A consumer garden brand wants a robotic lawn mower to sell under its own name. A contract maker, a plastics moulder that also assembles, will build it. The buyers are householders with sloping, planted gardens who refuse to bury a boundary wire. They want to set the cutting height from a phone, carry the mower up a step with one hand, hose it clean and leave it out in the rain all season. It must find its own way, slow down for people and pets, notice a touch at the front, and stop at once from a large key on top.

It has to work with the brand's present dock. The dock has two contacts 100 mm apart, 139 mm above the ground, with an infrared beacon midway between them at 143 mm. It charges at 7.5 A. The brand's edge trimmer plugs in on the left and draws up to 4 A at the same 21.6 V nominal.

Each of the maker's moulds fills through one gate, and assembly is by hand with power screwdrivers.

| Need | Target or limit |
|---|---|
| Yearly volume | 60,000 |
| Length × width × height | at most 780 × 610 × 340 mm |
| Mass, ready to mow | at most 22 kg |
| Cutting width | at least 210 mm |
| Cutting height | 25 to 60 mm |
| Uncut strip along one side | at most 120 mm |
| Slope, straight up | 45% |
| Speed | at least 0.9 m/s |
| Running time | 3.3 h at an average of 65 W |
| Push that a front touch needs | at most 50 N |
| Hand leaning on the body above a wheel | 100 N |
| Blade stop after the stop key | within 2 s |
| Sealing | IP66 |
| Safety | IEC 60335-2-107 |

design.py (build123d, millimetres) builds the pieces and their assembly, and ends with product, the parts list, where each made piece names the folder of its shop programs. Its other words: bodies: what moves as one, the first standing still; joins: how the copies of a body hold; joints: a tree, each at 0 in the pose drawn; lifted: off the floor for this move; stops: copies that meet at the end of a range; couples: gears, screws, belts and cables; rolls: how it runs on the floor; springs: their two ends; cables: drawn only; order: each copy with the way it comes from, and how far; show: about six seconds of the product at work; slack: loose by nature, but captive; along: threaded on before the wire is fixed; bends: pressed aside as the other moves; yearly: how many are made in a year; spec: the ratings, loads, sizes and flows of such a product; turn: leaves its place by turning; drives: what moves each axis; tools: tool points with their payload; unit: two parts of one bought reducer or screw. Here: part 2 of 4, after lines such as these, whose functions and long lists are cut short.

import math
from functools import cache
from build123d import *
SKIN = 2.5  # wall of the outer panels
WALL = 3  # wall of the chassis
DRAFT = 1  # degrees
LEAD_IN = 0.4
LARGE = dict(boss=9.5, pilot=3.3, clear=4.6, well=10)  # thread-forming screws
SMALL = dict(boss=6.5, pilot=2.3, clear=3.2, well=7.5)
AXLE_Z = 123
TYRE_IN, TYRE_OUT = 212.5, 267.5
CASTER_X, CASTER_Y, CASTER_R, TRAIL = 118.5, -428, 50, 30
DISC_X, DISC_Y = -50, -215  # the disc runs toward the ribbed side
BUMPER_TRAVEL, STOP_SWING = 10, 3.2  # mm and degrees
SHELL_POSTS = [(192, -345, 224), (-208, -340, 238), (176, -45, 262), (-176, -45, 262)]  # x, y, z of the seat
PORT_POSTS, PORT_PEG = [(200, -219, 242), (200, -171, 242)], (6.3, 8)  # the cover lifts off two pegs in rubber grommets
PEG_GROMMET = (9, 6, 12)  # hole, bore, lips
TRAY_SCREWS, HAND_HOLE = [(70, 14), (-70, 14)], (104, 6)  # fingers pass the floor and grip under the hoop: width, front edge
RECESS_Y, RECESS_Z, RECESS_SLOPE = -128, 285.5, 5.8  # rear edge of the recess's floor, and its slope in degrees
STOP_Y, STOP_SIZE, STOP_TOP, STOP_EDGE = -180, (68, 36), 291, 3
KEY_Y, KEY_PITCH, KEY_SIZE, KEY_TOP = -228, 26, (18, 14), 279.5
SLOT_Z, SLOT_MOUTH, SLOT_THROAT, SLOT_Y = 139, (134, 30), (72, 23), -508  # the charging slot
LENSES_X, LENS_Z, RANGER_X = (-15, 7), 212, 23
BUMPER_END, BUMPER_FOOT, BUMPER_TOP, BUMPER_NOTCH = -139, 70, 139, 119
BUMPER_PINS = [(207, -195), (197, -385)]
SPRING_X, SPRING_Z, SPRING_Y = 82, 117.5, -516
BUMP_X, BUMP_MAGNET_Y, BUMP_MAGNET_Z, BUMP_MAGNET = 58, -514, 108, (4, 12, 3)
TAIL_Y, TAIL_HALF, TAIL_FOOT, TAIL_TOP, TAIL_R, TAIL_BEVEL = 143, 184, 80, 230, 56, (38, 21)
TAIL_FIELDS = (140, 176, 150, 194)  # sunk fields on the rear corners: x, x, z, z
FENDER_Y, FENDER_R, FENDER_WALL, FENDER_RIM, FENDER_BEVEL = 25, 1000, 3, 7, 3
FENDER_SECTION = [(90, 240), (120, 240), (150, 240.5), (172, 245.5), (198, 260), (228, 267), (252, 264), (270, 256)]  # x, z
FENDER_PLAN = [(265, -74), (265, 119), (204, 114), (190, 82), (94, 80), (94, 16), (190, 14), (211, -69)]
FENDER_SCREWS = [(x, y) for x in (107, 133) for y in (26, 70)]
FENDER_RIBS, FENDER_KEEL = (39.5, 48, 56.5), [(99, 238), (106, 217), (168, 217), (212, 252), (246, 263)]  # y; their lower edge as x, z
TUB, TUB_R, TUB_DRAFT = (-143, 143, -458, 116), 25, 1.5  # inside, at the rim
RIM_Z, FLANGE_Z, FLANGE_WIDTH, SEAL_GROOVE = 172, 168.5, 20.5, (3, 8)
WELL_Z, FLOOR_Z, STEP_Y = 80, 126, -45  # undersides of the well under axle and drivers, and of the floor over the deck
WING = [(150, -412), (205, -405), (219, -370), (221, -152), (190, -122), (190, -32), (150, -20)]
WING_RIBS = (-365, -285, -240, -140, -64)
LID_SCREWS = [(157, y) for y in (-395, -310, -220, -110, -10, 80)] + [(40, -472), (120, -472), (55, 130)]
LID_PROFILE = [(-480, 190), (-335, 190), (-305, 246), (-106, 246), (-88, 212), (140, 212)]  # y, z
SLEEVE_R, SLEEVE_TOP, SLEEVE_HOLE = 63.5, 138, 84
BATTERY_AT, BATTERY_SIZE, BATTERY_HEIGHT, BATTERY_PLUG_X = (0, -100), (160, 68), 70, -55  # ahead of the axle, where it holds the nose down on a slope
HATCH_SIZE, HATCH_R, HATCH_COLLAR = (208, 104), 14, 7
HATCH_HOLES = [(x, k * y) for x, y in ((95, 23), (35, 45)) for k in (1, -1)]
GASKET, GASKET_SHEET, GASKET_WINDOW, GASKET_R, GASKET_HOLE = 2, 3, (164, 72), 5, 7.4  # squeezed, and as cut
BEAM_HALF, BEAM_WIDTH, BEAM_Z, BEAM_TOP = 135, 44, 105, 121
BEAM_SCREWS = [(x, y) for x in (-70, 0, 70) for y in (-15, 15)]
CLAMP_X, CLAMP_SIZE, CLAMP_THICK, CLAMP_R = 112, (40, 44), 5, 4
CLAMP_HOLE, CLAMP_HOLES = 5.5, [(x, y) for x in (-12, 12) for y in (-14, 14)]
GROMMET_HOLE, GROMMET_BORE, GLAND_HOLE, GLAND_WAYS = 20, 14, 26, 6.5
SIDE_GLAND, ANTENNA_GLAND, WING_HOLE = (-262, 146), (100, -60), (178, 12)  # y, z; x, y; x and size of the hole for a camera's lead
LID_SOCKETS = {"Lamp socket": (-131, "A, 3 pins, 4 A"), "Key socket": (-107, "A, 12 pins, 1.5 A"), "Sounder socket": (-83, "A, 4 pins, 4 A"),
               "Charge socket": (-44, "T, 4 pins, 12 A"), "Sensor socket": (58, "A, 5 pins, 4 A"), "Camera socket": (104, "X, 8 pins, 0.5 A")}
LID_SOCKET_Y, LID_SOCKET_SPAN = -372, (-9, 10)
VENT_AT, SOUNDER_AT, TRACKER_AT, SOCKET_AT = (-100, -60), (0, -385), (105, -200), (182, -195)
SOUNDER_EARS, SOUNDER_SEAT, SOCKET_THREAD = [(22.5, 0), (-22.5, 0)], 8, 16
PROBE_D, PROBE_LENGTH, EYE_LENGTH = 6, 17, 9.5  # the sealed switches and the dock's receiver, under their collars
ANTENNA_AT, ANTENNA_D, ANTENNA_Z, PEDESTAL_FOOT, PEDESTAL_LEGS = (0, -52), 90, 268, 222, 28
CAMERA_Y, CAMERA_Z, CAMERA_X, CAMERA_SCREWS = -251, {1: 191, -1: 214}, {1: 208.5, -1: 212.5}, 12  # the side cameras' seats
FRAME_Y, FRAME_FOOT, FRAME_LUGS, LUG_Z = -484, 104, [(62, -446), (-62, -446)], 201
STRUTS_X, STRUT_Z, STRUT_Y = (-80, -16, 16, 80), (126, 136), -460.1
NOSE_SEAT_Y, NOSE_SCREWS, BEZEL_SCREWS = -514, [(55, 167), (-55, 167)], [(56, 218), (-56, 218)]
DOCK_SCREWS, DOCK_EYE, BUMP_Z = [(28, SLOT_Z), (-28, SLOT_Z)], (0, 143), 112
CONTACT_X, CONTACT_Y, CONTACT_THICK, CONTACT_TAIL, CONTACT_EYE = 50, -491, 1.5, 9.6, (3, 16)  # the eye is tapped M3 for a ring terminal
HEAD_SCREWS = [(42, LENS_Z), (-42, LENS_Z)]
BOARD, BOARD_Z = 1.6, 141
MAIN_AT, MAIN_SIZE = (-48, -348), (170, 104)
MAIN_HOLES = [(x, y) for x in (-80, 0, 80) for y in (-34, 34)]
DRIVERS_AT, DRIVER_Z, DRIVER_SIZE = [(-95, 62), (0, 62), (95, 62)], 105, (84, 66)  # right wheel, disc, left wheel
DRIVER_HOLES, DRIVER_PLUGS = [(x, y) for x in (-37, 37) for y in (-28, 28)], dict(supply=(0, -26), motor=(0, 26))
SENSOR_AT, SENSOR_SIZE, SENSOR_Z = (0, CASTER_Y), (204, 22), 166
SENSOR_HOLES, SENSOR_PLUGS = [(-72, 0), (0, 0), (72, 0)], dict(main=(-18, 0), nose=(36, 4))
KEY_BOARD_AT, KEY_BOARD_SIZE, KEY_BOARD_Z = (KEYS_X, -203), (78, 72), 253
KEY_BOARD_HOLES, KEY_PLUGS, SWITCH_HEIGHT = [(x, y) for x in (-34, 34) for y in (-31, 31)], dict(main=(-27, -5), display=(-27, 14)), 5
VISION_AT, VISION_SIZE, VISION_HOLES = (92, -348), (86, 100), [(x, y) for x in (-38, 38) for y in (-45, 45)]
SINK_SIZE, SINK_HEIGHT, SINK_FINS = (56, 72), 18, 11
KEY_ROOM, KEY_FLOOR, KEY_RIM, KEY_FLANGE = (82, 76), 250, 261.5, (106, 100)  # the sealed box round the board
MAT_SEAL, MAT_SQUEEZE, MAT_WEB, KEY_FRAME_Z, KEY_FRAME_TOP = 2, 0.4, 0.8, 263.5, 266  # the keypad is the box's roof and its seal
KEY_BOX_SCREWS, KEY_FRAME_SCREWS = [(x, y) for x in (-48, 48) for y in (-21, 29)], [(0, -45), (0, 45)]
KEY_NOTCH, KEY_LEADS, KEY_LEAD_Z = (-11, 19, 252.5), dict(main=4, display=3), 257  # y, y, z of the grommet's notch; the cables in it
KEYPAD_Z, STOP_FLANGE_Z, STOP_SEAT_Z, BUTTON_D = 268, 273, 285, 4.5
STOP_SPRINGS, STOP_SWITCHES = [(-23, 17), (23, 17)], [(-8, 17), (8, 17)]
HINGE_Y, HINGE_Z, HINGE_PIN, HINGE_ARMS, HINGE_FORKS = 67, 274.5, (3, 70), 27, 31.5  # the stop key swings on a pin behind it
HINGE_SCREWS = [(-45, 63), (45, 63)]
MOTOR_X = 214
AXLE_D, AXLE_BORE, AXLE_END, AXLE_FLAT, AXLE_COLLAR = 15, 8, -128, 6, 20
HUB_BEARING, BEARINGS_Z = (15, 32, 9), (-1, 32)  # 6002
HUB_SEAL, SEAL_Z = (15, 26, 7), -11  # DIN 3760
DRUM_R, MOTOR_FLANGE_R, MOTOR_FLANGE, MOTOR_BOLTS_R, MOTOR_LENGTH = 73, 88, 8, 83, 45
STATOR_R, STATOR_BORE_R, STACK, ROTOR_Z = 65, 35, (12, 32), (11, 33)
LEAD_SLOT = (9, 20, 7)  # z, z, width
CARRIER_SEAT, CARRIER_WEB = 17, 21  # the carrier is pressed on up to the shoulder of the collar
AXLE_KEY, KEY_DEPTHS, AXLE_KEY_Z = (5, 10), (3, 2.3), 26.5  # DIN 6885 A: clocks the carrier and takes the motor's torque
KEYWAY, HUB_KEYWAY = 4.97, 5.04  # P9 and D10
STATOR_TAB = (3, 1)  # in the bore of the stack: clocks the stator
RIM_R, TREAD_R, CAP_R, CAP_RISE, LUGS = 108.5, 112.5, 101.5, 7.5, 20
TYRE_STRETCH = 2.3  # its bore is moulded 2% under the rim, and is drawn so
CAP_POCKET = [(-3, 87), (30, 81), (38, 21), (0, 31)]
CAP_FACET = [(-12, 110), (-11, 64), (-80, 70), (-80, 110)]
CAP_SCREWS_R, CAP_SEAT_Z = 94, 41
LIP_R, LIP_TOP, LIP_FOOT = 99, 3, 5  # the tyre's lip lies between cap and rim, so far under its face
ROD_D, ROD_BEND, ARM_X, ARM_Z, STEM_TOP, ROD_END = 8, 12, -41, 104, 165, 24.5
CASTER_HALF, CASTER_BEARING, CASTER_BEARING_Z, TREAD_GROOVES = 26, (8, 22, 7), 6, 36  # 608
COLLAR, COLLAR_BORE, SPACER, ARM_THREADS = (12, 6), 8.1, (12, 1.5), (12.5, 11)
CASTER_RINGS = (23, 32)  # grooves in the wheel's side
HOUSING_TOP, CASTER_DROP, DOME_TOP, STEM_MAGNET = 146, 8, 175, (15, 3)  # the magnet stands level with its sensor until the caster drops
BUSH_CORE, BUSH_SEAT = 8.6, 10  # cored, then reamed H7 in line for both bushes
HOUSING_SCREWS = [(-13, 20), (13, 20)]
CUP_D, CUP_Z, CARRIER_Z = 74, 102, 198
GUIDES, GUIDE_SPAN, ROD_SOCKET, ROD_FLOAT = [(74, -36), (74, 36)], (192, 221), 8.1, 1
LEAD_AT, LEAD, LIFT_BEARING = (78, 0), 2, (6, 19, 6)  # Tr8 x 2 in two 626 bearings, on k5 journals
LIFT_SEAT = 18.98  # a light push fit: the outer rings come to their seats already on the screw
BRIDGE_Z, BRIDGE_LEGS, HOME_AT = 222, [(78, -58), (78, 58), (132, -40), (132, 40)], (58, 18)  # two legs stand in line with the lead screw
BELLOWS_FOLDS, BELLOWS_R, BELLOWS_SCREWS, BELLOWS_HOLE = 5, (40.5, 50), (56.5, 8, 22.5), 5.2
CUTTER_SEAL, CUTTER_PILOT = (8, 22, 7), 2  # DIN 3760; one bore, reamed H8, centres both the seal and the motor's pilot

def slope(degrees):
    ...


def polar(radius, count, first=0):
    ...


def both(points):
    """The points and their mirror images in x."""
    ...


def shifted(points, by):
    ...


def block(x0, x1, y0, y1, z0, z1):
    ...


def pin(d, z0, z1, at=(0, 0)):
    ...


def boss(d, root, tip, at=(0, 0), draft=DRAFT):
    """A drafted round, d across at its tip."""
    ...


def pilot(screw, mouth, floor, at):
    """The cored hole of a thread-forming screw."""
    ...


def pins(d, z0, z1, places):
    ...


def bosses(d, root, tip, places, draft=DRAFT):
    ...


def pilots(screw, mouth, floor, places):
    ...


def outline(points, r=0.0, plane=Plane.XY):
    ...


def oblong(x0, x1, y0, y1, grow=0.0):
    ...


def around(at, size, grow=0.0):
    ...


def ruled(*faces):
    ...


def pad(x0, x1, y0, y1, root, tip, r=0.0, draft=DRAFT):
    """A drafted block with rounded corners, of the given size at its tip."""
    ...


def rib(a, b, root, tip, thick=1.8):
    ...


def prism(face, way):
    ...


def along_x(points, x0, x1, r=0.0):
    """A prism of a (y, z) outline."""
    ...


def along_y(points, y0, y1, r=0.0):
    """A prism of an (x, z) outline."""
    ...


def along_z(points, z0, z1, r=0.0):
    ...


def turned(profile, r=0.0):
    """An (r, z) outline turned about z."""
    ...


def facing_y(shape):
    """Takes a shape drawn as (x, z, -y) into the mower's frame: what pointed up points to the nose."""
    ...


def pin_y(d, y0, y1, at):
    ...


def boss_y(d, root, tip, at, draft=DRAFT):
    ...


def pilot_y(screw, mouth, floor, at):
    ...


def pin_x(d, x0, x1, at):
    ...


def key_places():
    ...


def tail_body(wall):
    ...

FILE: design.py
@cache
def rear_cover_blank():
    vent = lambda x: along_y([(x - 3, TAIL_FOOT - 2), (x + 3, TAIL_FOOT - 2), (x + 2, TAIL_FOOT + 26), (x - 2, TAIL_FOOT + 26)], 120, 160)
    with BuildPart() as part:
        add(tail_body(0))
        add(tail_body(SKIN), mode=Mode.SUBTRACT)
        add(along_x([(-130, 70), (70, 70), (52, 165), (22, 200), (4, 207), (4, 250), (-130, 250)], -200, 200), mode=Mode.SUBTRACT)
        add([vent(x) for x in range(-120, 121, 16)], mode=Mode.SUBTRACT)
        add([pad(side * (FENDER_KEEL[0][0] - 2), side * 200, FENDER_RIBS[0] - 3, FENDER_RIBS[-1] + 3, TAIL_TOP + 1, FENDER_KEEL[1][1] - 3) for side in (1, -1)],
            mode=Mode.SUBTRACT)  # for the fenders' ribs
        add(pins(LARGE["clear"], TAIL_TOP - 5, TAIL_TOP + 1, both(FENDER_SCREWS) + TRAY_SCREWS), mode=Mode.SUBTRACT)
    return part.part


def rear_cover_face():
    """The badge panel, the slot and the corner fields in the tail."""
    lean = lambda z: TAIL_Y - 1 - (z - TAIL_FOOT) * slope(1.2)
    badge = prism(outline(oblong(-80, 80, 0, 58), 10, Plane((0, lean(128), 128), x_dir=(1, 0, 0), z_dir=(0, -1, -slope(1.2)))), (0, 90, 0))
    inner, outer, low, high = TAIL_FIELDS
    fields = [along_y(oblong(side * inner, side * outer, low, high), 90, 230, 4) - tail_body(0.8) for side in (1, -1)]
    return [badge, along_y(oblong(-100, 100, 190, 203), 136, 230, 6), *fields]


def make_rear_cover():
    with BuildPart() as part:
        add(rear_cover_blank())
        add(rear_cover_face(), mode=Mode.SUBTRACT)
    return part.part


def fender_sheet(depth):
    """The fender's arched surface, thickened downward."""
    top = [Vector(x, FENDER_Y, z) for x, z in FENDER_SECTION]
    under = [p - Vector(0, 0, depth) for p in top]
    section = Face(Wire([Edge.make_spline(top), Edge.make_line(top[-1], under[-1]), Edge.make_spline(under[::-1]), Edge.make_line(under[0], top[0])]))
    spine = Axis((0, FENDER_Y, max(z for _, z in FENDER_SECTION) - FENDER_R), (1, 0, 0))
    return Solid.revolve(section.rotate(spine, -8), 16, spine)


def make_fender_left():
    plan = outline(FENDER_PLAN, 9, Plane.XY.offset(225))
    keel = along_y([*FENDER_KEEL, (FENDER_KEEL[-1][0], 275), (FENDER_KEEL[0][0], 275)], 0, 100) & fender_sheet(60).moved(Pos(Z=-FENDER_WALL / 2))
    hollow = Solid.extrude_taper(Face(plan.outer_wire().offset_2d(-FENDER_WALL - 0.5)), (0, 0, 50), 2 * DRAFT)
    with BuildPart() as part:
        add(fender_sheet(FENDER_RIM))
        add(Solid.extrude_taper(plan, (0, 0, 50), DRAFT), mode=Mode.INTERSECT)
        chamfer(max(part.faces().sort_by(SortBy.AREA)[-2:], key=lambda face: face.center().Z).edges(), FENDER_BEVEL)
        add((hollow & fender_sheet(12)) - fender_sheet(FENDER_WALL), mode=Mode.SUBTRACT)
        add([rib((90, y), (260, y), 275, 215, 1.6) & keel for y in FENDER_RIBS])
        add(bosses(14, FENDER_SECTION[0][1] - 2, TAIL_TOP, FENDER_SCREWS))
        add(bosses(LARGE["well"], 250, TAIL_TOP + WALL, FENDER_SCREWS), mode=Mode.SUBTRACT)
        add(pins(LARGE["clear"], TAIL_TOP, 250, FENDER_SCREWS), mode=Mode.SUBTRACT)
    return part.part


def make_fender_right():
    with BuildPart() as part:
        add(mirror(make_fender_left(), Plane.YZ, mode=Mode.PRIVATE))
    return part.part


# ================================================================ chassis
def on_deck(points):
    return shifted(points, (DISC_X, DISC_Y))


def tub_ring(grow, z):
    return outline(oblong(*TUB, grow), TUB_R + grow, Plane.XY.offset(z))


def tub_band(inner, outer, z0, z1):
    return prism(tub_ring(outer, z0) - tub_ring(inner, z0), (0, 0, z1 - z0))


def tub_body(wall):
    foot, top = WELL_Z + wall, RIM_Z + 1 if wall else FLANGE_Z - 1
    whole = ruled(*(tub_ring(WALL - wall - (RIM_Z - z) * slope(TUB_DRAFT), z) for z in (foot, top)))
    return whole - along_x([(-500, 60), (STEP_Y + wall + 6, 60), (STEP_Y + wall, FLOOR_Z + wall), (-500, FLOOR_Z + wall)], -200, 200)


def board_posts():
    return shifted(MAIN_HOLES, MAIN_AT) + shifted(VISION_HOLES, VISION_AT)


def driver_posts():
    return [p for at in DRIVERS_AT for p in shifted(DRIVER_HOLES, at)]


def casters():
    return both([(CASTER_X, CASTER_Y)])


def housing_screws():
    return [p for at in casters() for p in shifted(HOUSING_SCREWS, at)]


def rod_sockets(z0, z1, at):
    """A round socket for the first guide rod, and a slot in which the second follows its bushes."""
    first, second = shifted(GUIDES, at)
    with BuildSketch() as slot:
        SlotCenterToCenter(ROD_FLOAT, ROD_SOCKET, rotation=90)
    return [pin(ROD_SOCKET, z0, z1, first), prism(Pos(*second, z0) * slot.face(), (0, 0, z1 - z0))]


def lift_seat(mouth, floor, at):
    """The seat of a lift bearing's outer ring, with its lead-in."""
    r = LIFT_SEAT / 2
    return Pos(*at) * turned([(0, mouth), (r + LEAD_IN, mouth), (r, mouth + math.copysign(LEAD_IN, floor - mouth)), (r, floor), (0, floor)])


def hatch_screws():
    return shifted(hatch_holes(), BATTERY_AT)


def camera_ear(side):
    x = CAMERA_X[side]
    return pad(side * (x - WALL), side * (x + 0.2), CAMERA_Y - 20, CAMERA_Y + 20, FLANGE_Z - 1, CAMERA_Z[side] + 11, draft=0.6)

@cache
def tub_blank():
    floor, well, under = FLOOR_Z + WALL, WELL_Z + WALL, FLANGE_Z - WALL
    deck, lead = (DISC_X, DISC_Y), on_deck([LEAD_AT])[0]
    roof, bumper_seat, seat_top = FLOOR_Z - GASKET + BATTERY_HEIGHT + 2, BUMPER_TOP + 0.3, floor + 7.5
    sensor_posts, bellows_posts = shifted(SENSOR_HOLES, SENSOR_AT), on_deck(polar(*BELLOWS_SCREWS))
    with BuildPart() as part:
        # the tub, with its flange, wings and ribs
        add(tub_body(0))
        with BuildSketch(Plane.XY.offset(under)):
            add(tub_ring(FLANGE_WIDTH, 0))
            add([outline([(side * x, y) for x, y in WING], 8) for side in (1, -1)])
        extrude(amount=WALL)
        add([rib((side * 142, y), (side * (205 if y < -150 else 186), y), under + 1, under - 16, 2) for side in (1, -1) for y in WING_RIBS])
        add(prism(tub_ring(WALL, FLANGE_Z), (0, 0, RIM_Z - FLANGE_Z)))
        add(tub_body(WALL), mode=Mode.SUBTRACT)
        # the seal's groove and the lid's screws
        add(tub_band(SEAL_GROOVE[1], SEAL_GROOVE[1] + 2, FLANGE_Z, RIM_Z))
        add(bosses(9, FLANGE_Z, RIM_Z, both(LID_SCREWS)) + bosses(9, under, under - 7, both(LID_SCREWS)))
        add(pilots(LARGE, RIM_Z, under - 7, both(LID_SCREWS)), mode=Mode.SUBTRACT)
        # towers for the shell and the port cover, ears for the side cameras, holes for their leads and for the accessory socket
        for towers, bore, hole in ((SHELL_POSTS, LARGE["well"], LARGE["clear"]), (PORT_POSTS, PEG_GROMMET[2] + 2, PEG_GROMMET[0])):
            add([boss(bore + 4.5, FLANGE_Z, at[2], at) for at in towers])
            add([boss(bore, under - 1, at[2] - WALL, at).fuse(pin(hole, at[2] - 5, at[2] + 1, at)) for at in towers], mode=Mode.SUBTRACT)
        add([camera_ear(side) for side in (1, -1)])
        add([pin(SOCKET_THREAD + 0.4, under - 1, FLANGE_Z + 1, SOCKET_AT), *pins(WING_HOLE[1], under - 1, FLANGE_Z + 1, both([(WING_HOLE[0], SIDE_GLAND[0] - GLAND_WAYS)]))],
            mode=Mode.SUBTRACT)
        # pins that guide the bumper
        add([rib((x - 9, y), (x + 9, y), under, bumper_seat) for x, y in both(BUMPER_PINS)])
        add([rib((x, y - 14), (x, y + 14), under, bumper_seat, 2.2) for x, y in both(BUMPER_PINS)])
        add(bosses(LARGE["boss"], under, bumper_seat, both(BUMPER_PINS), 0.6))
        add([pilot(LARGE, bumper_seat, BUMPER_TOP + 14, at).fuse(boss(4.6, FLANGE_Z, BUMPER_TOP + 13.5, at)) for at in both(BUMPER_PINS)], mode=Mode.SUBTRACT)
        # the deck's sleeve, with the bellows' screws
        add([boss(2 * SLEEVE_R, floor, SLEEVE_TOP, deck), *bosses(SMALL["boss"], SLEEVE_TOP, SLEEVE_TOP + 8, bellows_posts)])
        add(boss(2 * (SLEEVE_R - WALL), FLOOR_Z - 1, SLEEVE_TOP - WALL, deck), mode=Mode.SUBTRACT)
        add([pin(SLEEVE_HOLE, FLOOR_Z, SLEEVE_TOP + 1, deck), *pilots(SMALL, SLEEVE_TOP - WALL, SLEEVE_TOP + 6.2, bellows_posts)], mode=Mode.SUBTRACT)
        # seats of the lift's bearing, guide rods and bridge
        add([boss(24, floor, seat_top, lead), *bosses(13.5, floor, BOARD_Z, on_deck(GUIDES)), *bosses(LARGE["boss"], floor, BOARD_Z, on_deck(BRIDGE_LEGS))])
        add([rib(*on_deck([(LEAD_AT[0] - 1, k * 11), (LEAD_AT[0] - 1, k * BRIDGE_LEGS[1][1])]), floor, floor + 7, 2.2) for k in (1, -1)])
        add(lift_seat(seat_top, floor + 1, lead).fuse(pin(14, floor, floor + 2, lead)), mode=Mode.SUBTRACT)
        add(rod_sockets(floor, BOARD_Z + 1, deck) + pilots(LARGE, BOARD_Z, floor, on_deck(BRIDGE_LEGS)), mode=Mode.SUBTRACT)
        # domes over the caster stems, with the housings' screws
        add(bosses(29, floor, DOME_TOP, casters()) + bosses(LARGE["boss"], floor, floor + 10.5, housing_screws()))
        add(bosses(24, FLOOR_Z - 1, DOME_TOP - WALL, casters()) + pilots(LARGE, FLOOR_Z, FLOOR_Z + 11, housing_screws()), mode=Mode.SUBTRACT)
        # the battery's bay, with a window for its plug, and the hatch's screws
        add([pad(*around(BATTERY_AT, BATTERY_SIZE, 3), floor, roof + WALL, 6), *bosses(8.5, floor, FLOOR_Z + 14.5, hatch_screws())])
        add([pad(*around(BATTERY_AT, BATTERY_SIZE, 0.25), FLOOR_Z - 1, roof, 3.5), *pilots(LARGE, FLOOR_Z, FLOOR_Z + 12, hatch_screws())], mode=Mode.SUBTRACT)
        add(along_z(oblong(*around((BATTERY_PLUG_X, BATTERY_AT[1]), (30, 22))), roof - 1, roof + 4, 4), mode=Mode.SUBTRACT)
        # posts for the axle beam, ribbed from the step to the rear wall against the wheels' torque, and posts for the boards
        add([rib((x, STEP_Y + 4.7), (x, TUB[3] - 1), well, BEAM_Z - WALL, 2.2) for x, _ in BEAM_SCREWS[::2]])
        add(bosses(LARGE["boss"], well, BEAM_Z, BEAM_SCREWS) + bosses(SMALL["boss"], floor, BOARD_Z, board_posts()))
        add(pilots(LARGE, BEAM_Z, well, BEAM_SCREWS) + pilots(SMALL, BOARD_Z, floor, board_posts()), mode=Mode.SUBTRACT)
        for posts, foot, seat in ((sensor_posts, FLOOR_Z, SENSOR_Z), (driver_posts(), WELL_Z, DRIVER_Z)):
            add(bosses(11, foot + WALL, seat - 10, posts) + bosses(SMALL["boss"], seat - 10, seat, posts))
            add(bosses(6, foot - 1, seat - 13, posts) + pilots(SMALL, seat, seat - 10, posts), mode=Mode.SUBTRACT)
    return part.part


def tub_side(side):
    """The holes for the axle and for the leads, and the seat and screw holes of the side camera."""
    x, z = CAMERA_X[side], CAMERA_Z[side]
    face = block(side * x, side * 300, CAMERA_Y - 22, CAMERA_Y + 22, z - 14, z + 15)
    return [pin_x(GROMMET_HOLE, side * 140, side * 300, (0, AXLE_Z)), pin_x(GLAND_HOLE, side * 140, side * 300, SIDE_GLAND),
            face.fuse(*(pin_x(SMALL["clear"], side * (x - 5), side * (x + 1), (CAMERA_Y + k * CAMERA_SCREWS, z)) for k in (1, -1)))]


def make_tub():
    with BuildPart() as part:
        add(tub_blank())
        add(tub_side(1) + tub_side(-1), mode=Mode.SUBTRACT)
    return part.part


def make_main_seal():
    with BuildPart() as part:
        add(tub_band(SEAL_GROOVE[0] + 0.9, SEAL_GROOVE[1] - 0.9, FLANGE_Z, RIM_Z + 1))
    return part.part


def lid_body(wall):
    foot = RIM_Z - bool(wall)
    column = ruled(*(tub_ring(WALL - wall - (z - RIM_Z) * slope(TUB_DRAFT), z) for z in (foot, 260)))
    lean = (0, 0.6, 0.6, -0.6, -0.6, 0)
    return column & along_x([(y + k * wall, z - wall) for (y, z), k in zip(LID_PROFILE, lean)] + [(140, 160), (-480, 160)], -200, 200)


def pedestal_legs():
    return shifted(polar(PEDESTAL_LEGS, 3, -90), ANTENNA_AT)


def lid_socket(name):
    return LID_SOCKETS[name][0], LID_SOCKET_Y


def make_lid():
    low, high, rear = LID_PROFILE[0][1], LID_PROFILE[2][1], LID_PROFILE[-1][1]
    ears, tail_screws = shifted(SOUNDER_EARS, SOUNDER_AT), both(FENDER_SCREWS) + TRAY_SCREWS
    with BuildPart() as part:
        add(lid_body(0))
        add(prism(tub_ring(FLANGE_WIDTH, RIM_Z), (0, 0, WALL)))
        add(lid_body(WALL), mode=Mode.SUBTRACT)
        # posts for the nose frame
        add(bosses(LARGE["boss"], low, LUG_Z, FRAME_LUGS))
        add(pilots(LARGE, LUG_Z, low, FRAME_LUGS), mode=Mode.SUBTRACT)
        # posts for the tail's covers and the antenna
        add(bosses(LARGE["boss"], rear, TAIL_TOP - SKIN, tail_screws) + bosses(LARGE["boss"], rear, PEDESTAL_FOOT, pedestal_legs()))
        add(pilots(LARGE, TAIL_TOP - SKIN, rear, tail_screws) + pilots(LARGE, PEDESTAL_FOOT, rear - 0.8, pedestal_legs()), mode=Mode.SUBTRACT)
        # pockets for the sounder and a tracker
        add([boss(40.5, low, low + SOUNDER_SEAT, SOUNDER_AT), boss(37, high, high + 8, TRACKER_AT), *bosses(SMALL["boss"], low, low + SOUNDER_SEAT, ears)])
        add([boss(36.5, low + 9, low, SOUNDER_AT), boss(32.5, high + 9, high, TRACKER_AT), *pilots(SMALL, low + SOUNDER_SEAT, low - 0.5, ears)], mode=Mode.SUBTRACT)
        # holes for the vent, the antenna's lead, the sockets and the screws
        add([pin(12, rear - 4, rear + 1, VENT_AT), pin(GLAND_HOLE, rear - 4, rear + 1, ANTENNA_GLAND)], mode=Mode.SUBTRACT)
        add(pins(SOCKET_THREAD + 0.3, low - 4, low + 1, map(lid_socket, LID_SOCKETS)), mode=Mode.SUBTRACT)
        add(pins(LARGE["clear"], RIM_Z - 1, RIM_Z + 4, both(LID_SCREWS)), mode=Mode.SUBTRACT)
    return part.part


def hatch_holes():
    return both(HATCH_HOLES)


def make_hatch():
    """Its top face is z = 0."""
    with BuildPart() as part:
        with BuildSketch():
            RectangleRounded(*HATCH_SIZE, HATCH_R)
        extrude(amount=-WALL, taper=DRAFT)
        add([rib((-84, y), (84, y), -WALL, -WALL - 3) for y in (-36, -12, 12, 36)])
        add(bosses(HATCH_COLLAR, 0, GASKET, hatch_holes()))  # the screws clamp through these, and leave the foam squeezed by a third
        with Locations(*hatch_holes()):
            Hole(LARGE["clear"] / 2)
    return part.part


def make_hatch_gasket():
    with BuildPart() as part:
        with BuildSketch():
            RectangleRounded(*HATCH_SIZE, HATCH_R)
            RectangleRounded(*GASKET_WINDOW, GASKET_R, mode=Mode.SUBTRACT)
            with Locations(*hatch_holes()):
                Circle(GASKET_HOLE / 2, mode=Mode.SUBTRACT)
        extrude(amount=GASKET_SHEET)
    return part.part


def beam_section():
    """(y, z) about the axle's middle: a vee for the axles."""
    apex, half, top, foot = -AXLE_D / 2 * math.sqrt(2), BEAM_WIDTH / 2, BEAM_TOP - AXLE_Z, BEAM_Z - AXLE_Z
    return [(-half, foot), (half, foot), (half, top), (top - apex, top), (0, apex), (apex - top, top), (-half, top)]


def clamp_bolts():
    return both(shifted(CLAMP_HOLES, (CLAMP_X, 0)))


def make_axle_beam():
    with BuildPart() as part:
        with BuildSketch(Plane.YZ):
            Polygon(*beam_section(), align=None)
        extrude(amount=BEAM_HALF, both=True)
        with Locations(*BEAM_SCREWS):
            Hole(4.5 / 2)
        with Locations(*clamp_bolts()):
            Hole(5 / 2)
    return part.part


def make_axle_clamp():
    with BuildPart() as part:
        with BuildSketch():
            RectangleRounded(*CLAMP_SIZE, CLAMP_R)
            with Locations(*CLAMP_HOLES):
                Circle(CLAMP_HOLE / 2, mode=Mode.SUBTRACT)
        extrude(amount=CLAMP_THICK)
    return part.part


def make_pedestal():
    legs = polar(PEDESTAL_LEGS, 3, -90)
    with BuildPart() as part:
        add(boss(ANTENNA_D + 4.5, ANTENNA_Z + 6, ANTENNA_Z - SKIN, draft=2))
        add(bosses(14.5, ANTENNA_Z - SKIN, PEDESTAL_FOOT, legs, 6))
        add(boss(ANTENNA_D + 0.4, ANTENNA_Z + 7, ANTENNA_Z, draft=2), mode=Mode.SUBTRACT)
        add(bosses(LARGE["well"], ANTENNA_Z + 1, PEDESTAL_FOOT + WALL, legs, 6), mode=Mode.SUBTRACT)
        with Locations(*[(*at, PEDESTAL_FOOT) for at in legs]):
            Hole(LARGE["clear"] / 2)
        with Locations((0, 0, ANTENNA_Z)):
            Hole(6)
    return part.part


@cache
def nose_frame_blank():
    rear, half = FRAME_Y + WALL, [(92, FRAME_FOOT), (92, 130), (71, 150), (71, 227)]
    switches, contacts = both([(BUMP_X, BUMP_Z)]), both([(CONTACT_X, SLOT_Z)])
    with BuildPart() as part:
        add(along_y(half + [(-x, z) for x, z in half[::-1]], FRAME_Y, rear, 4))
        add([facing_y(rib((x, 112), (x, 182), -FRAME_Y, 9 - FRAME_Y)) for x in (-16, 16)])
        # struts that lead a knock on the nose into the tub
        add([facing_y(rib((x, STRUT_Z[0]), (x, STRUT_Z[1]), -rear, -STRUT_Y, 2.4)) for x in STRUTS_X])
        # channels that slide over the lid's posts
        for x, y in FRAME_LUGS:
            add(facing_y(pad(x - 7.4, x + 7.4, LUG_Z - 9.5, LUG_Z + WALL, -rear, -y - 7, draft=0.6)))
            add(facing_y(pad(x - 4.8, x + 4.8, LUG_Z - 12, LUG_Z - 0.35, -y - 8, -rear, draft=0.6)), mode=Mode.SUBTRACT)
        # screw wells for the nose panel, holes for the bezel
        add([boss_y(11.5, FRAME_Y, NOSE_SEAT_Y, at) for at in NOSE_SCREWS])
        add([boss_y(SMALL["well"], rear + 1, NOSE_SEAT_Y + SKIN, at) for at in NOSE_SCREWS], mode=Mode.SUBTRACT)
        add([pin_y(SMALL["clear"], NOSE_SEAT_Y - 1, rear + 1, at) for at in NOSE_SCREWS + BEZEL_SCREWS], mode=Mode.SUBTRACT)
        # posts for the charging block, holders for the contacts
        add([boss_y(SMALL["boss"], FRAME_Y, SLOT_Y + SKIN, at) for at in DOCK_SCREWS])
        add([pilot_y(SMALL, SLOT_Y + SKIN, SLOT_Y + 13, at).fuse(boss_y(3.2, rear, SLOT_Y + 12.5, at)) for at in DOCK_SCREWS], mode=Mode.SUBTRACT)
        add([facing_y(pad(*around(at, (17, 6)), -FRAME_Y, -CONTACT_Y, 1)) for at in contacts])
        add([facing_y(pad(*around(at, (CONTACT_TAIL, CONTACT_THICK), 0.05), -CONTACT_Y, -rear, draft=0.5)) for at in contacts], mode=Mode.SUBTRACT)
        # the front camera's screws and window
        add([boss_y(SMALL["boss"], FRAME_Y, FRAME_Y - 6, at) for at in HEAD_SCREWS])
        add([pilot_y(SMALL, rear, FRAME_Y - 6, at) for at in HEAD_SCREWS], mode=Mode.SUBTRACT)
        add(along_y(oblong(*around((4, LENS_Z), (54, 17))), FRAME_Y - 1, rear + 1, 3), mode=Mode.SUBTRACT)
        # spigots for the bumper's springs, sleeves for its switches, a way for the dock receiver's lead
        add([boss_y(5.8, FRAME_Y, FRAME_Y - 8, at) for at in both([(SPRING_X, SPRING_Z)])] + [boss_y(10, FRAME_Y, FRAME_Y - 6, at) for at in switches])
        add([pin_y(PROBE_D + 0.1, FRAME_Y - 7, rear + 1, at) for at in switches] + [pin_y(10, FRAME_Y - 1, rear + 1, DOCK_EYE)], mode=Mode.SUBTRACT)
    return part.part


def frame_lug_holes():
    """Holes and flat seats for the screws that hold the nose from above."""
    return [boss(8.6, 300, LUG_Z + WALL, at).fuse(pin(LARGE["clear"], LUG_Z - 0.5, LUG_Z + WALL, at)) for at in FRAME_LUGS]


def make_nose_frame():
    with BuildPart() as part:
        add(nose_frame_blank())
        add(frame_lug_holes(), mode=Mode.SUBTRACT)
    return part.part


def make_charging_block():
    """Drawn as (x, z, -y) about the middle of the slot's back wall."""
    holes, eye = shifted(DOCK_SCREWS, (0, -SLOT_Z)), (0, DOCK_EYE[1] - SLOT_Z)
    with BuildPart() as part:
        add(pad(-33, 33, -5.5, 5.5, 0, 3, 3))
        add(pad(-22, 22, -10, 10, 0, 7, 2))
        add(pad(-11, 11, -8, 9, 7, 10, 2))
        add(pad(-19.5, 19.5, -7.5, 7.5, -1, 4.5, 1), mode=Mode.SUBTRACT)
        add(pad(-8.5, 8.5, -5.5, 6.5, 4, 7.5, 1), mode=Mode.SUBTRACT)
        add([boss(9, 8, 0, eye), boss(8.6, 10, 11, eye)])
        add(bosses(8.6, 3, 5, holes))
        add(bosses(6, 6, 3, holes), mode=Mode.SUBTRACT)
        with Locations(*holes):
            Hole(SMALL["clear"] / 2)
        add(boss(PROBE_D + 0.1, 11, 0, eye, 0.5), mode=Mode.SUBTRACT)
    return part.part


def contact_outline():
    """x, y from the front of its holder, and the corner's radius. Its wide base is shut in behind the charging slot."""
    base = SLOT_Y + SKIN + 0.2 - CONTACT_Y
    half = [(10, -33, 6), (10, base, 1), (17, base, 1), (17, 0, 1), (CONTACT_TAIL / 2, 0, 0), (CONTACT_TAIL / 2, CONTACT_EYE[1] + 4.5, 2)]
    return half + [(-x, y, r) for x, y, r in half[::-1]]


def make_contact():
    with BuildPart() as part:
        with BuildSketch():
            Polygon(*[corner[:2] for corner in contact_outline()], align=None)
            for x, y, radius in contact_outline():
                if radius:
                    fillet(vertices().sort_by_distance((x, y))[0], radius)
            with Locations((0, CONTACT_EYE[1])):
                Circle(CONTACT_EYE[0] / 2, mode=Mode.SUBTRACT)
        extrude(amount=CONTACT_THICK)
    return part.part


def make_camera_hood():
    """z runs outward from the camera's seat, x toward the nose."""
    ring = lambda box, z, r: outline(oblong(*box), r, Plane.XY.offset(z))
    with BuildPart() as part:
        add(ruled(ring((-9, 9, -9, 9), 9, 3), ring((-19, 55, -21, 21), 19, 5), ring((-19.2, 55.2, -21.2, 21.2), 21, 5.2)))
        add([boss(SMALL["boss"], 17, 2, (k * CAMERA_SCREWS, 0)) for k in (1, -1)])
        add(ruled(ring((-7, 7, -7, 7), 11, 2), ring((-17.2, 51, -19, 19), 21.5, 3)), mode=Mode.SUBTRACT)
        add([pin(10.2, 8, 12)] + [pilot(SMALL, 2, 10.5, (k * CAMERA_SCREWS, 0)) for k in (1, -1)], mode=Mode.SUBTRACT)
    return part.part


def make_bumper_bush():
    """Its flange's top face is z = 0."""
    with BuildPart() as part:
        with BuildSketch(Plane.XZ):
            Polygon((LARGE["clear"] / 2, -2), (9, -2), (9, 0), (4.7, 0), (4.7, WALL), (4.3, WALL + 0.6), (LARGE["clear"] / 2, WALL + 0.6), align=None)
        revolve(axis=Axis.Z)
    return part.part


def make_heat_sink():
    with BuildPart() as part:
        with BuildSketch(Plane.YZ):
            Polygon(*sink_section(), align=None)
        extrude(amount=SINK_SIZE[0] / 2, both=True)
    return part.part


def sink_section():
    half, fin, base = SINK_SIZE[1] / 2, 1.6, 3.5
    pitch = (2 * half - fin) / (SINK_FINS - 1)
    comb = [p for k in range(SINK_FINS) for y in [half - k * pitch] for p in ((y, base), (y, SINK_HEIGHT), (y - fin, SINK_HEIGHT), (y - fin, base))]
    return [(-half, 0), (half, 0), *comb[1:-1]]


def bare_board(size, holes):
    with BuildPart() as part:
        with BuildSketch():
            RectangleRounded(*size, 3)
            with Locations(*holes):
                Circle(SMALL["clear"] / 2, mode=Mode.SUBTRACT)
        extrude(amount=BOARD)
    return part.part


def make_main_board():
    return bare_board(MAIN_SIZE, MAIN_HOLES)


def make_driver_board():
    return bare_board(DRIVER_SIZE, DRIVER_HOLES)


def make_sensor_board():
    return bare_board(SENSOR_SIZE, SENSOR_HOLES)


def make_key_board():
    return bare_board(KEY_BOARD_SIZE, KEY_BOARD_HOLES)


def small_keys():
    return shifted(key_places(), (-KEY_BOARD_AT[0], -KEY_BOARD_AT[1]))


@cache
def stop_key_blank():
    """This and the key box's pieces stand about the middle of the key board, at the mower's heights."""
    middle, sole, swing = STOP_Y - KEY_BOARD_AT[1], STOP_FLANGE_Z - 2, math.radians(STOP_SWING)
    size, front, rear = around((0, middle), STOP_SIZE), middle - STOP_SIZE[1] / 2, middle + STOP_SIZE[1] / 2
    top = Plane((0, middle, STOP_TOP)).rotated((RECESS_SLOPE, 0, 0))
    cap = lambda grow, drop: outline(oblong(*around((0, 0), STOP_SIZE, grow)), 7 + grow, top.offset(-drop))
    foot = lambda grow, z: outline(oblong(*size, grow), 7 + grow, Plane.XY.offset(z))
    stop_z = HINGE_Z + (KEY_FRAME_TOP - HINGE_Z + (HINGE_Y - front + 0.8) * math.sin(swing)) / math.cos(swing)
    with BuildPart() as part:
        add(ruled(foot(0, STOP_FLANGE_Z), cap(-1.3, 0)))
        fillet(part.faces().sort_by(Axis.Z)[-1].edges(), STOP_EDGE)
        # the flange, with a ribbed lever that reaches back to the hinge
        add([prism(foot(2.2, sole), (0, 0, 2)), block(-HINGE_ARMS - 2.2, HINGE_ARMS + 2.2, rear, HINGE_Y + 4.2, sole, STOP_FLANGE_Z)])
        add([pad(x - 1.6, x + 1.6, rear - 1.5, HINGE_Y + 4, STOP_FLANGE_Z, HINGE_Z + 3.5) for x in (-HINGE_ARMS, HINGE_ARMS)])
        add(block(3 - HINGE_ARMS, HINGE_ARMS - 3, HINGE_Y - 4, HINGE_Y + 5, sole, STOP_FLANGE_Z), mode=Mode.SUBTRACT)
        add(ruled(foot(-1.9, sole - 1), cap(-3.6, 2.2)), mode=Mode.SUBTRACT)
        # stops, plungers and spring seats
        add([pad(x - 3, x + 3, front - 0.8, front + 0.8, sole, stop_z) for x in (-16, 16)])
        add(bosses(8.5, STOP_TOP - 2, STOP_SEAT_Z, STOP_SPRINGS) + bosses(4, STOP_TOP - 2, KEYPAD_Z + 0.1, STOP_SWITCHES, 0.6))
        add(bosses(5.6, STOP_SEAT_Z, STOP_SEAT_Z - 8, STOP_SPRINGS))
        add(bosses(2.4, STOP_SEAT_Z - 9, STOP_TOP - 3, STOP_SPRINGS, 0.6), mode=Mode.SUBTRACT)
    return part.part


def hinge_eye(side):
    return pin_x(HINGE_PIN[0] + 0.25, side * (HINGE_ARMS - 3), side * 70, (HINGE_Y, HINGE_Z))


def make_stop_key():
    with BuildPart() as part:
        add(stop_key_blank())
        add([hinge_eye(side) for side in (1, -1)], mode=Mode.SUBTRACT)
    return part.part


def make_keypad():
    room, web, switch = lambda grow: around((0, 0), KEY_ROOM, grow), KEY_FRAME_Z - MAT_WEB, KEY_BOARD_Z + BOARD + SWITCH_HEIGHT
    with BuildPart() as part:
        add(pad(*room(0.2 + MAT_SEAL), KEY_RIM - MAT_SQUEEZE, KEY_FRAME_Z, 4 + MAT_SEAL))
        add([pad(*around(at, KEY_SIZE, -0.2), KEY_FRAME_Z, KEY_TOP, 4) for at in small_keys()])
        fillet(part.edges().group_by(Axis.Z)[-1], 1)
        add(pad(*room(0.2), KEY_RIM - 1, web, 4), mode=Mode.SUBTRACT)
        add([pad(*around(at, KEY_SIZE, -2.2), web - 1, KEY_TOP - 2.5, 2) for at in small_keys()], mode=Mode.SUBTRACT)
        # plungers, and the stop key's two buttons, which take up its overtravel
        add(bosses(BUTTON_D, KEY_TOP - 2, switch + 0.2, small_keys()) + bosses(BUTTON_D, web, switch + 0.2, STOP_SWITCHES))
        add(bosses(BUTTON_D, KEY_FRAME_Z, KEYPAD_Z, STOP_SWITCHES))
    return part.part


def make_key_box():
    room, under, (front, rear, sill) = lambda grow: around((0, 0), KEY_ROOM, grow), KEY_RIM - SKIN, KEY_NOTCH
    wall, foot = -KEY_ROOM[0] / 2, LID_PROFILE[2][1] + 0.3
    posts = [(0, STOP_SWITCHES[0][1]), *both([(KEY_PITCH / 2, small_keys()[0][1])])]
    with BuildPart() as part:
        add(pad(*room(SKIN - 0.2), under, KEY_FLOOR - SKIN, 4 + SKIN))
        add(along_z(oblong(*around((0, 0), KEY_FLANGE)), under, KEY_RIM, 6))
        add(pad(*room(-0.2), KEY_RIM + 1, KEY_FLOOR, 4), mode=Mode.SUBTRACT)
        # collars that limit the seal's squeeze, and the frame's screws
        add(bosses(SMALL["boss"], KEY_RIM, KEY_FRAME_Z, KEY_BOX_SCREWS + KEY_FRAME_SCREWS) + bosses(SMALL["boss"], under, under - 4, KEY_FRAME_SCREWS))
        add(pins(SMALL["clear"], under - 1, KEY_FRAME_Z, KEY_BOX_SCREWS) + pilots(SMALL, KEY_FRAME_Z, under - 4, KEY_FRAME_SCREWS), mode=Mode.SUBTRACT)
        # the board's posts; their feet land on the lid when the stop key is struck
        add(bosses(SMALL["boss"], KEY_FLOOR, KEY_BOARD_Z, KEY_BOARD_HOLES) + bosses(SMALL["boss"], KEY_FLOOR - SKIN, foot, KEY_BOARD_HOLES))
        add(bosses(3, KEY_FLOOR, KEY_BOARD_Z, posts))
        add(pilots(SMALL, KEY_BOARD_Z, foot + 1.2, KEY_BOARD_HOLES), mode=Mode.SUBTRACT)
        # the grommet's notch
        add([pad(wall - 4, wall + 1, front, rear, KEY_RIM + 1, sill), block(wall - 20, wall - SKIN - 0.05, front - 3, rear + 3, under - 1, KEY_RIM + 1)], mode=Mode.SUBTRACT)
    return part.part


def make_key_frame():
    (width, depth), top, r = KEY_FLANGE, KEY_FRAME_TOP, HINGE_PIN[0] / 2
    with BuildPart() as part:
        with BuildSketch(Plane.XY.offset(KEY_FRAME_Z)):
            add(outline(oblong(-width / 2, width / 2, -depth / 2, HINGE_Y + 7), 6))
            with Locations(*small_keys()):
                RectangleRounded(KEY_SIZE[0] + 1.2, KEY_SIZE[1] + 1.2, 4.8, mode=Mode.SUBTRACT)
            with Locations(*STOP_SWITCHES):
                Circle(BUTTON_D / 2 + 1.75, mode=Mode.SUBTRACT)
            with Locations(*KEY_BOX_SCREWS, *KEY_FRAME_SCREWS, *HINGE_SCREWS):
                Circle(SMALL["clear"] / 2, mode=Mode.SUBTRACT)
        extrude(amount=top - KEY_FRAME_Z)
        # spigots for the springs
        add(bosses(5.6, top, top + 4, STOP_SPRINGS))
        add(bosses(2.4, top + 5, top, STOP_SPRINGS), mode=Mode.SUBTRACT)
        # forks and end stops for the hinge pin
        add([rib((x, HINGE_Y - 5), (x, HINGE_Y + 5), top, HINGE_Z + r, 2.4) for x in (-HINGE_FORKS, HINGE_FORKS)])
        add(pad(-HINGE_FORKS - 2, HINGE_FORKS + 2, HINGE_Y - r - 0.05, HINGE_Y + r + 0.05, HINGE_Z + 3, HINGE_Z - r, draft=0.5), mode=Mode.SUBTRACT)
        add([rib((x, HINGE_Y - 3), (x, HINGE_Y + 3), top, HINGE_Z + r, 2) for x in (-HINGE_PIN[1] / 2 - 1.3, HINGE_PIN[1] / 2 + 1.3)])
    return part.part

# ================================================================ drive wheel
def axle_profile():
    """(r, z) of the outside, from the inner end outward."""
    r, collar, seat, end = AXLE_D / 2, AXLE_COLLAR / 2, CARRIER_SEAT / 2 + 0.015, BEARINGS_Z[1] + HUB_BEARING[2]
    inner, outer = BEARINGS_Z[0] + HUB_BEARING[2], BEARINGS_Z[1]
    shank, fit = r - 0.02, r - 0.003  # h6 under the seal and the bearings, whose inner rings stand still
    return [(r - 0.8, AXLE_END), (shank, AXLE_END + 2), (shank, SEAL_Z - 3), (fit, SEAL_Z - 2), (fit, inner), (collar - 0.5, inner), (collar, inner + 0.5),
            (collar, CARRIER_WEB), (seat, CARRIER_WEB), (seat, outer - 0.3), (seat - 0.3, outer), (fit, outer), (fit, end - 0.5), (r - 0.5, end)]


def axle_flat():
    return CLAMP_X - MOTOR_X - CLAMP_SIZE[0] / 2 - 0.2, CLAMP_X - MOTOR_X + CLAMP_SIZE[0] / 2 + 0.2


def axle_key(width=AXLE_KEY[0]):
    """It stands in its keyway, on the side of the lead's slot."""
    length, floor = AXLE_KEY[1], CARRIER_SEAT / 2 - KEY_DEPTHS[0]
    with BuildPart() as part:
        with BuildSketch(Plane.XZ.offset(-floor)):
            with Locations((0, AXLE_KEY_Z)):
                SlotOverall(length, width, rotation=90)
        extrude(amount=-width)
    return part.part


def make_axle():
    profile, (start, end, width), keyway = axle_profile(), LEAD_SLOT, axle_key(KEYWAY)
    with BuildPart() as part:
        with BuildSketch(Plane.XZ):
            Polygon((AXLE_BORE / 2, profile[0][1]), *profile, (AXLE_BORE / 2, profile[-1][1]), align=None)
        revolve(axis=Axis.Z)
        add(block(-10, 10, AXLE_FLAT, 12, *axle_flat()), mode=Mode.SUBTRACT)
        with BuildSketch(Plane.XZ):
            with Locations((0, (start + end) / 2)):
                SlotOverall(end - start, width, rotation=90)
        extrude(amount=-12, mode=Mode.SUBTRACT)
        add(keyway, mode=Mode.SUBTRACT)
    return part.part


@cache
def shell_casting():
    r, seat = DRUM_R, BEARINGS_Z[1]
    with BuildPart() as part:
        with BuildSketch(Plane.XZ):
            Polygon((0, MOTOR_LENGTH), (r + 2, MOTOR_LENGTH), (r + 4, MOTOR_LENGTH - 2), (r + 4.6, MOTOR_FLANGE), (MOTOR_FLANGE_R - 0.2, MOTOR_FLANGE),
                    (MOTOR_FLANGE_R, -0.5), (r - 0.4, -0.5), (r - 1.3, ROTOR_Z[1] - 0.5), (r - 2, ROTOR_Z[1] + 0.5), (r - 2.5, MOTOR_LENGTH - 4.5),
                    (r - 4, MOTOR_LENGTH - 3), (22, MOTOR_LENGTH - 3), (20.5, MOTOR_LENGTH - 4.5), (20, seat), (15.6, seat), (15.1, seat + 8.6), (12, seat + 8.6),
                    (11.8, MOTOR_LENGTH - 3), (0, MOTOR_LENGTH - 3), align=None)
        revolve(axis=Axis.Z)
        add([Rot(Z=60 * k) * pad(19, r - 1.6, -1.2, 1.2, MOTOR_LENGTH - 2, MOTOR_LENGTH - 7, draft=3) for k in range(6)])
    return part.part


def shell_cuts():
    """(r, z) of the turned faces: split face and rotor seat; bearing seat."""
    r, seat, bore = DRUM_R + 0.05, BEARINGS_Z[1], HUB_BEARING[1] / 2 - 0.008  # room for the rotor's adhesive; N7
    return [[(MOTOR_FLANGE_R + 1, 0), (r + 0.6, 0), (r, 1.5), (r, ROTOR_Z[1]), (r - 3, ROTOR_Z[1])],
            [(bore + 0.8, seat - 0.3), (bore, seat + 0.5), (bore, seat + HUB_BEARING[2]), (11, seat + HUB_BEARING[2])]]


def make_motor_shell():
    with BuildPart() as part:
        add(shell_casting())
        add([turned(cut + [(cut[-1][0], -2), (cut[0][0], -2)]) for cut in shell_cuts()], mode=Mode.SUBTRACT)
        add(pins(4, -1, MOTOR_FLANGE + 1, polar(MOTOR_BOLTS_R, 12)), mode=Mode.SUBTRACT)
    return part.part


@cache
def cover_casting():
    r, top = DRUM_R, BEARINGS_Z[0] + HUB_BEARING[2]
    with BuildPart() as part:
        with BuildSketch(Plane.XZ):
            Polygon((12.6, SEAL_Z), (19.6, SEAL_Z), (20, -5.5), (21.5, -4), (MOTOR_FLANGE_R - 0.2, -4), (MOTOR_FLANGE_R, 0.5), (r + 0.7, 0.5), (r + 0.4, 7),
                    (r - 4.2, 7), (r - 4.8, 0.5), (r - 6, -1), (22, -1), (20.5, 0.5), (20, top), (15.6, top), (15.1, BEARINGS_Z[0] + 0.4), (11, BEARINGS_Z[0] + 0.4),
                    (11.2, SEAL_Z + 6.9), (12.2, SEAL_Z + 6.9), align=None)
        revolve(axis=Axis.Z)
        add([Rot(Z=60 * k) * pad(19, r - 3.5, -1.2, 1.2, -2, 3.5, draft=3) for k in range(6)])
    return part.part


def cover_cuts():
    """(r, z) of the turned faces: spigot and split face; bearing seat; seal seat; the O-ring's groove as r, z, z."""
    r, top, bore, seal = DRUM_R + 0.01, BEARINGS_Z[0] + HUB_BEARING[2], HUB_BEARING[1] / 2 - 0.008, HUB_SEAL[1] / 2  # N7
    return ([(r - 1, 7.4), (r, 6.4), (r, 0), (MOTOR_FLANGE_R + 1, 0)], [(bore + 0.8, top + 0.3), (bore, top - 0.5), (bore, BEARINGS_Z[0]), (10.5, BEARINGS_Z[0])],
            [(seal + 0.6, SEAL_Z - 0.3), (seal, SEAL_Z + 1), (seal, SEAL_Z + 7.3), (10.5, SEAL_Z + 7.3)], (DRUM_R - 1.6, 2.2, 5))


def make_motor_cover():
    spigot, bearing, seal, (root, low, high) = cover_cuts()
    with BuildPart() as part:
        add(cover_casting())
        add([turned(cut + [(cut[-1][0], z), (cut[0][0], z)]) for cut, z in ((spigot, 10), (bearing, 10), (seal, -13))], mode=Mode.SUBTRACT)
        add(turned(oblong(root, DRUM_R + 1, low, high)), mode=Mode.SUBTRACT)
        add(pins(4.5, -5, 1, polar(MOTOR_BOLTS_R, 6)), mode=Mode.SUBTRACT)
    return part.part


@cache
def carrier_casting():
    r, web, bore, (low, high), (width, depth) = STATOR_BORE_R, CARRIER_WEB, CARRIER_SEAT / 2, STACK, STATOR_TAB
    with BuildPart() as part:
        with BuildSketch(Plane.XZ):
            Polygon((r - 3.5, low), (r + 0.4, low), (r + 0.8, high - 0.4), (r + 2.9, high - 0.4), (r + 3, high + 3.5), (r - 2.8, high + 3.5), (r - 3.3, web + 4.2),
                    (r - 4.5, web + 3), (15.5, web + 3), (14.2, web + 4.2), (14, high - 1), (bore - 0.4, high - 1), (bore - 0.9, web), (r - 5.2, web), (r - 4, web - 1.2),
                    align=None)
        revolve(axis=Axis.Z)
        add(pad(-r - 1.5, depth + 0.2 - r, -width / 2 - 0.05, width / 2 + 0.05, low - 1, high + 0.2, draft=0.6), mode=Mode.SUBTRACT)  # for the stator's tab
    return part.part


def carrier_cuts():
    """(r, z) of the turned faces: the stator's seat with its shoulder; the bore."""
    r, bore, web, (low, high) = STATOR_BORE_R + 0.045, CARRIER_SEAT / 2 - 0.01, CARRIER_WEB, STACK
    return [(r - 0.8, low - 0.3), (r, low + 0.5), (r, high), (r + 3.5, high)], [(bore + 0.8, web - 0.3), (bore, web + 0.5), (bore, high)]


def make_stator_carrier():
    seat, bore = carrier_cuts()
    with BuildPart() as part:
        add(carrier_casting())
        add([turned(seat + [(seat[-1][0], seat[0][1])]), turned(bore + [(5, bore[-1][1]), (5, bore[0][1])])], mode=Mode.SUBTRACT)
        add(block(0, CARRIER_SEAT / 2 + KEY_DEPTHS[1], -HUB_KEYWAY / 2, HUB_KEYWAY / 2, CARRIER_WEB - 1, STACK[1]), mode=Mode.SUBTRACT)
    return part.part


def tyre_keys(grow):
    top = TYRE_OUT - MOTOR_X - LIP_FOOT + 1
    foot = top - 6 - 2 * grow
    return [Rot(Z=36 * k + 9) * pad(RIM_R - 5, RIM_R + 1.5, -5 - grow, 5 + grow, top, foot, draft=3) for k in range(10)]


def make_rim():
    inner, outer, web = TYRE_IN - MOTOR_X + 0.5, TYRE_OUT - MOTOR_X - LIP_FOOT, MOTOR_FLANGE
    towers = polar(CAP_SCREWS_R, 5, 63)
    with BuildPart() as part:
        with BuildSketch(Plane.XZ):
            Polygon((RIM_R + 0.6, inner), (RIM_R, outer), (RIM_R - 2.4, outer), (RIM_R - 2.9, web + WALL), (DRUM_R + 5, web + WALL), (DRUM_R + 5, web),
                    (RIM_R - 2.6, web), (RIM_R - 2.4, inner), align=None)
        revolve(axis=Axis.Z)
        add(bosses(12, web + WALL, CAP_SEAT_Z, towers) + [Rot(Z=18 * k + 9) * rib((89, 0), (RIM_R - 1.5, 0), web + 1, outer - 14) for k in range(20) if k % 4 != 3])
        add(bosses(SMALL["well"], web - 1, CAP_SEAT_Z - SKIN, towers) + tyre_keys(0.05), mode=Mode.SUBTRACT)
        add(pins(SMALL["clear"], CAP_SEAT_Z - 4, CAP_SEAT_Z + 1, towers) + pins(4.5, web - 1, web + 4, polar(MOTOR_BOLTS_R, 6, 30)), mode=Mode.SUBTRACT)
    return part.part


def make_tyre():
    inner, outer = TYRE_IN - MOTOR_X, TYRE_OUT - MOTOR_X
    middle, bore = (inner + outer) / 2, RIM_R - TYRE_STRETCH
    section = lambda z, tip, root: outline([(TREAD_R - 2, -root), (tip, 3.4 - root), (tip, root - 3.4), (TREAD_R - 2, root)], 0, Plane.XY.offset(z))
    lug = lambda end, way: ruled(section(middle, AXLE_Z - 0.05, 5.8), section(end - 6 * way, AXLE_Z - 0.4, 5.5), section(end, TREAD_R + 5.5, 5.1))
    with BuildPart() as part:
        with BuildSketch(Plane.XZ):
            Polygon((bore + 0.6, inner), (TREAD_R, inner), (TREAD_R + 0.4, middle), (TREAD_R, outer), (CAP_R + 0.4, outer), (CAP_R + 0.3, outer - LIP_TOP + 0.25),
                    (LIP_R, outer - LIP_TOP + 0.25), (LIP_R + 0.1, outer - LIP_FOOT), (bore, outer - LIP_FOOT), align=None)
        revolve(axis=Axis.Z)
        add([Rot(Z=360 / LUGS * (k + turn)) * lug(end, way) for k in range(LUGS) for turn, end, way in ((0, outer, 1), (0.5, inner, -1))])
        add(tyre_keys(0))  # keys in the rim's notches
    return part.part


def make_wheel_cap():
    edge = TYRE_OUT - MOTOR_X
    radius = (CAP_R**2 + CAP_RISE**2) / (2 * CAP_RISE)

    def dome(drop, r):
        height = lambda x: edge + CAP_RISE - radius + math.sqrt((radius - drop) ** 2 - x * x)
        arc = Edge.make_three_point_arc((0, 0, height(0)), (r / 2, 0, height(r / 2)), (r, 0, height(r)))
        corners = [(r, 0, height(r)), (r + (0.2 if drop else 0.15), 0, edge - 6 - bool(drop)), (0, 0, edge - 6 - bool(drop)), (0, 0, height(0))]
        return Solid.revolve(Face(Wire([arc, *(Edge.make_line(a, b) for a, b in zip(corners, corners[1:]))])), 360, Axis.Z)

    def pockets(grow):
        floor = outline(CAP_POCKET, 6, Plane.XY.offset(edge - 2 - grow))
        floor = Face(floor.outer_wire().offset_2d(grow - 1.5))
        return [Rot(Z=72 * k) * Solid.extrude_taper(floor, (0, 0, 14), -18) for k in range(5)]

    with BuildPart() as part:
        add(dome(0, CAP_R - 0.15))
        add(dome(SKIN, CAP_R - 2.2).cut(*pockets(2.2), *(boss(SMALL["boss"], edge + 3, CAP_SEAT_Z, at) for at in polar(CAP_SCREWS_R, 5, 63))), mode=Mode.SUBTRACT)
        add(bosses(SMALL["boss"], edge - 6, CAP_SEAT_Z, polar(CAP_SCREWS_R, 5, 63)))
        add(turned(oblong(LIP_R - 0.5, CAP_R + 1, edge - 8, edge - LIP_TOP)), mode=Mode.SUBTRACT)
        add(pockets(0), mode=Mode.SUBTRACT)
        add([Rot(Z=72 * k) * (along_z(CAP_FACET, edge - 2, edge + 9, 7) - dome(0.8, CAP_R + 30)) for k in range(5)], mode=Mode.SUBTRACT)
        add(pilots(SMALL, CAP_SEAT_Z, CAP_SEAT_Z + 9, polar(CAP_SCREWS_R, 5, 63)), mode=Mode.SUBTRACT)
    return part.part


# ================================================================ caster
def arm_corners():
    return [(ROD_END, TRAIL, CASTER_R), (ARM_X, TRAIL, CASTER_R), (ARM_X, 0, ARM_Z), (0, 0, ARM_Z), (0, 0, STEM_TOP)]


def make_caster_arm():
    with BuildPart() as part:
        with BuildLine() as path:
            FilletPolyline(*arm_corners(), radius=ROD_BEND)
        with BuildSketch(Plane(arm_corners()[0], z_dir=(1, 0, 0))):
            Circle(ROD_D / 2)
        sweep(path=path.line)
    return part.part


def make_caster_half():
    """z runs outward from the weld."""
    r, w, seat, bore = CASTER_R, CASTER_HALF, CASTER_BEARING_Z, CASTER_BEARING[1] / 2
    groove = ruled(outline(oblong(r - 0.9, r + 1, -0.8, 0.8)), outline(oblong(r - 2, r + 1, -1.1, 1.1), 0, Plane.XY.offset(17)))
    with BuildPart() as part:
        with BuildSketch(Plane.XZ):
            with BuildLine():
                Spline((r, 0), (r - 1, 11), (r - 4, 20), (r - 10, 25), (r - 17, w), tangents=((-0.03, 1), (-1, 0.02)))
                Polyline((r - 17, w), (21, w), (19.5, w - 2), (bore + 0.8, w - 2), (bore + 0.4, seat + 7.5), (bore + 0.02, seat + 7), (bore - 0.045, seat), (8.4, seat),
                         (8.2, 0), (10.6, 0), (10.8, seat - 2.5), (bore + 2.6, seat - 2.5), (bore + 3.4, w - 5), (21, w - 5), (22.5, w - 3), (r - 17, w - 3))
                Spline((r - 17, w - 3), (r - 11.2, 22.2), (r - 6.6, 18.4), (r - 4, 10.5), (r - 3, 0), tangents=((1, -0.02), (0.03, -1)))
                Line((r - 3, 0), (r, 0))
            make_face()
        revolve(axis=Axis.Z)
        add([Rot(Z=360 / TREAD_GROOVES * (k + 0.5)) * groove for k in range(TREAD_GROOVES)], mode=Mode.SUBTRACT)
        add([turned([(x - 0.5, w - 0.6), (x + 0.5, w - 0.6), (x + 0.9, w + 0.5), (x - 0.9, w + 0.5)]) for x in CASTER_RINGS], mode=Mode.SUBTRACT)
        add([boss(5.6, w - 2, 0, (x, 0), 0.6) for x in (-28, 28)])  # a peg and a socket locate the halves
        add(boss(2.9, 0, -4, (28, 0)))
        add([boss(2.6, 0, w - 3, (-28, 0), 0.5), boss(2.4, w + 1, 3, (28, 0), 0.6)], mode=Mode.SUBTRACT)
    return part.part


def make_collar():
    with BuildPart() as part:
        Cylinder(COLLAR[0] / 2, COLLAR[1], align=(Align.CENTER, Align.CENTER, Align.MIN))
        Hole(COLLAR_BORE / 2)
        chamfer(part.edges().filter_by(GeomType.CIRCLE).group_by(Axis.Z)[-1].sort_by(SortBy.RADIUS)[0], LEAD_IN)
    return part.part


def make_spacer():
    with BuildPart() as part:
        Cylinder(SPACER[0] / 2, 2 * CASTER_BEARING_Z)
        Hole(SPACER[0] / 2 - SPACER[1])
    return part.part


@cache
def housing_blank():
    foot = FLOOR_Z - WALL
    with BuildPart() as part:
        with BuildSketch(Plane.XY.offset(foot)):
            Polygon((-13, -17), (13, -17), (21, 27), (-21, 27), align=None)
            fillet(vertices(), 6)
            with Locations(*HOUSING_SCREWS):
                Circle(LARGE["clear"] / 2, mode=Mode.SUBTRACT)
        extrude(amount=WALL)
        add([Rot(Z=90 * k) * rib((-12.1, 0), (12.1, 0), FLOOR_Z, HOUSING_TOP - 2, 2) for k in range(2)])
        add(boss(15, FLOOR_Z, HOUSING_TOP))
        add(boss(BUSH_CORE, foot, HOUSING_TOP, draft=0.6), mode=Mode.SUBTRACT)
    return part.part


def make_caster_housing():
    with BuildPart() as part:
        add(housing_blank())
        add(pin(BUSH_SEAT, FLOOR_Z - WALL, HOUSING_TOP), mode=Mode.SUBTRACT)
    return part.part


# ================================================================ deck and lift, about the disc's axis at the mower's heights
def nut_screws():
    return [(LEAD_AT[0], LEAD_AT[1] + k * 8) for k in (1, -1)]


def seal_span():
    top = CUP_Z + WALL - CUTTER_PILOT
    return top - CUTTER_SEAL[2], top
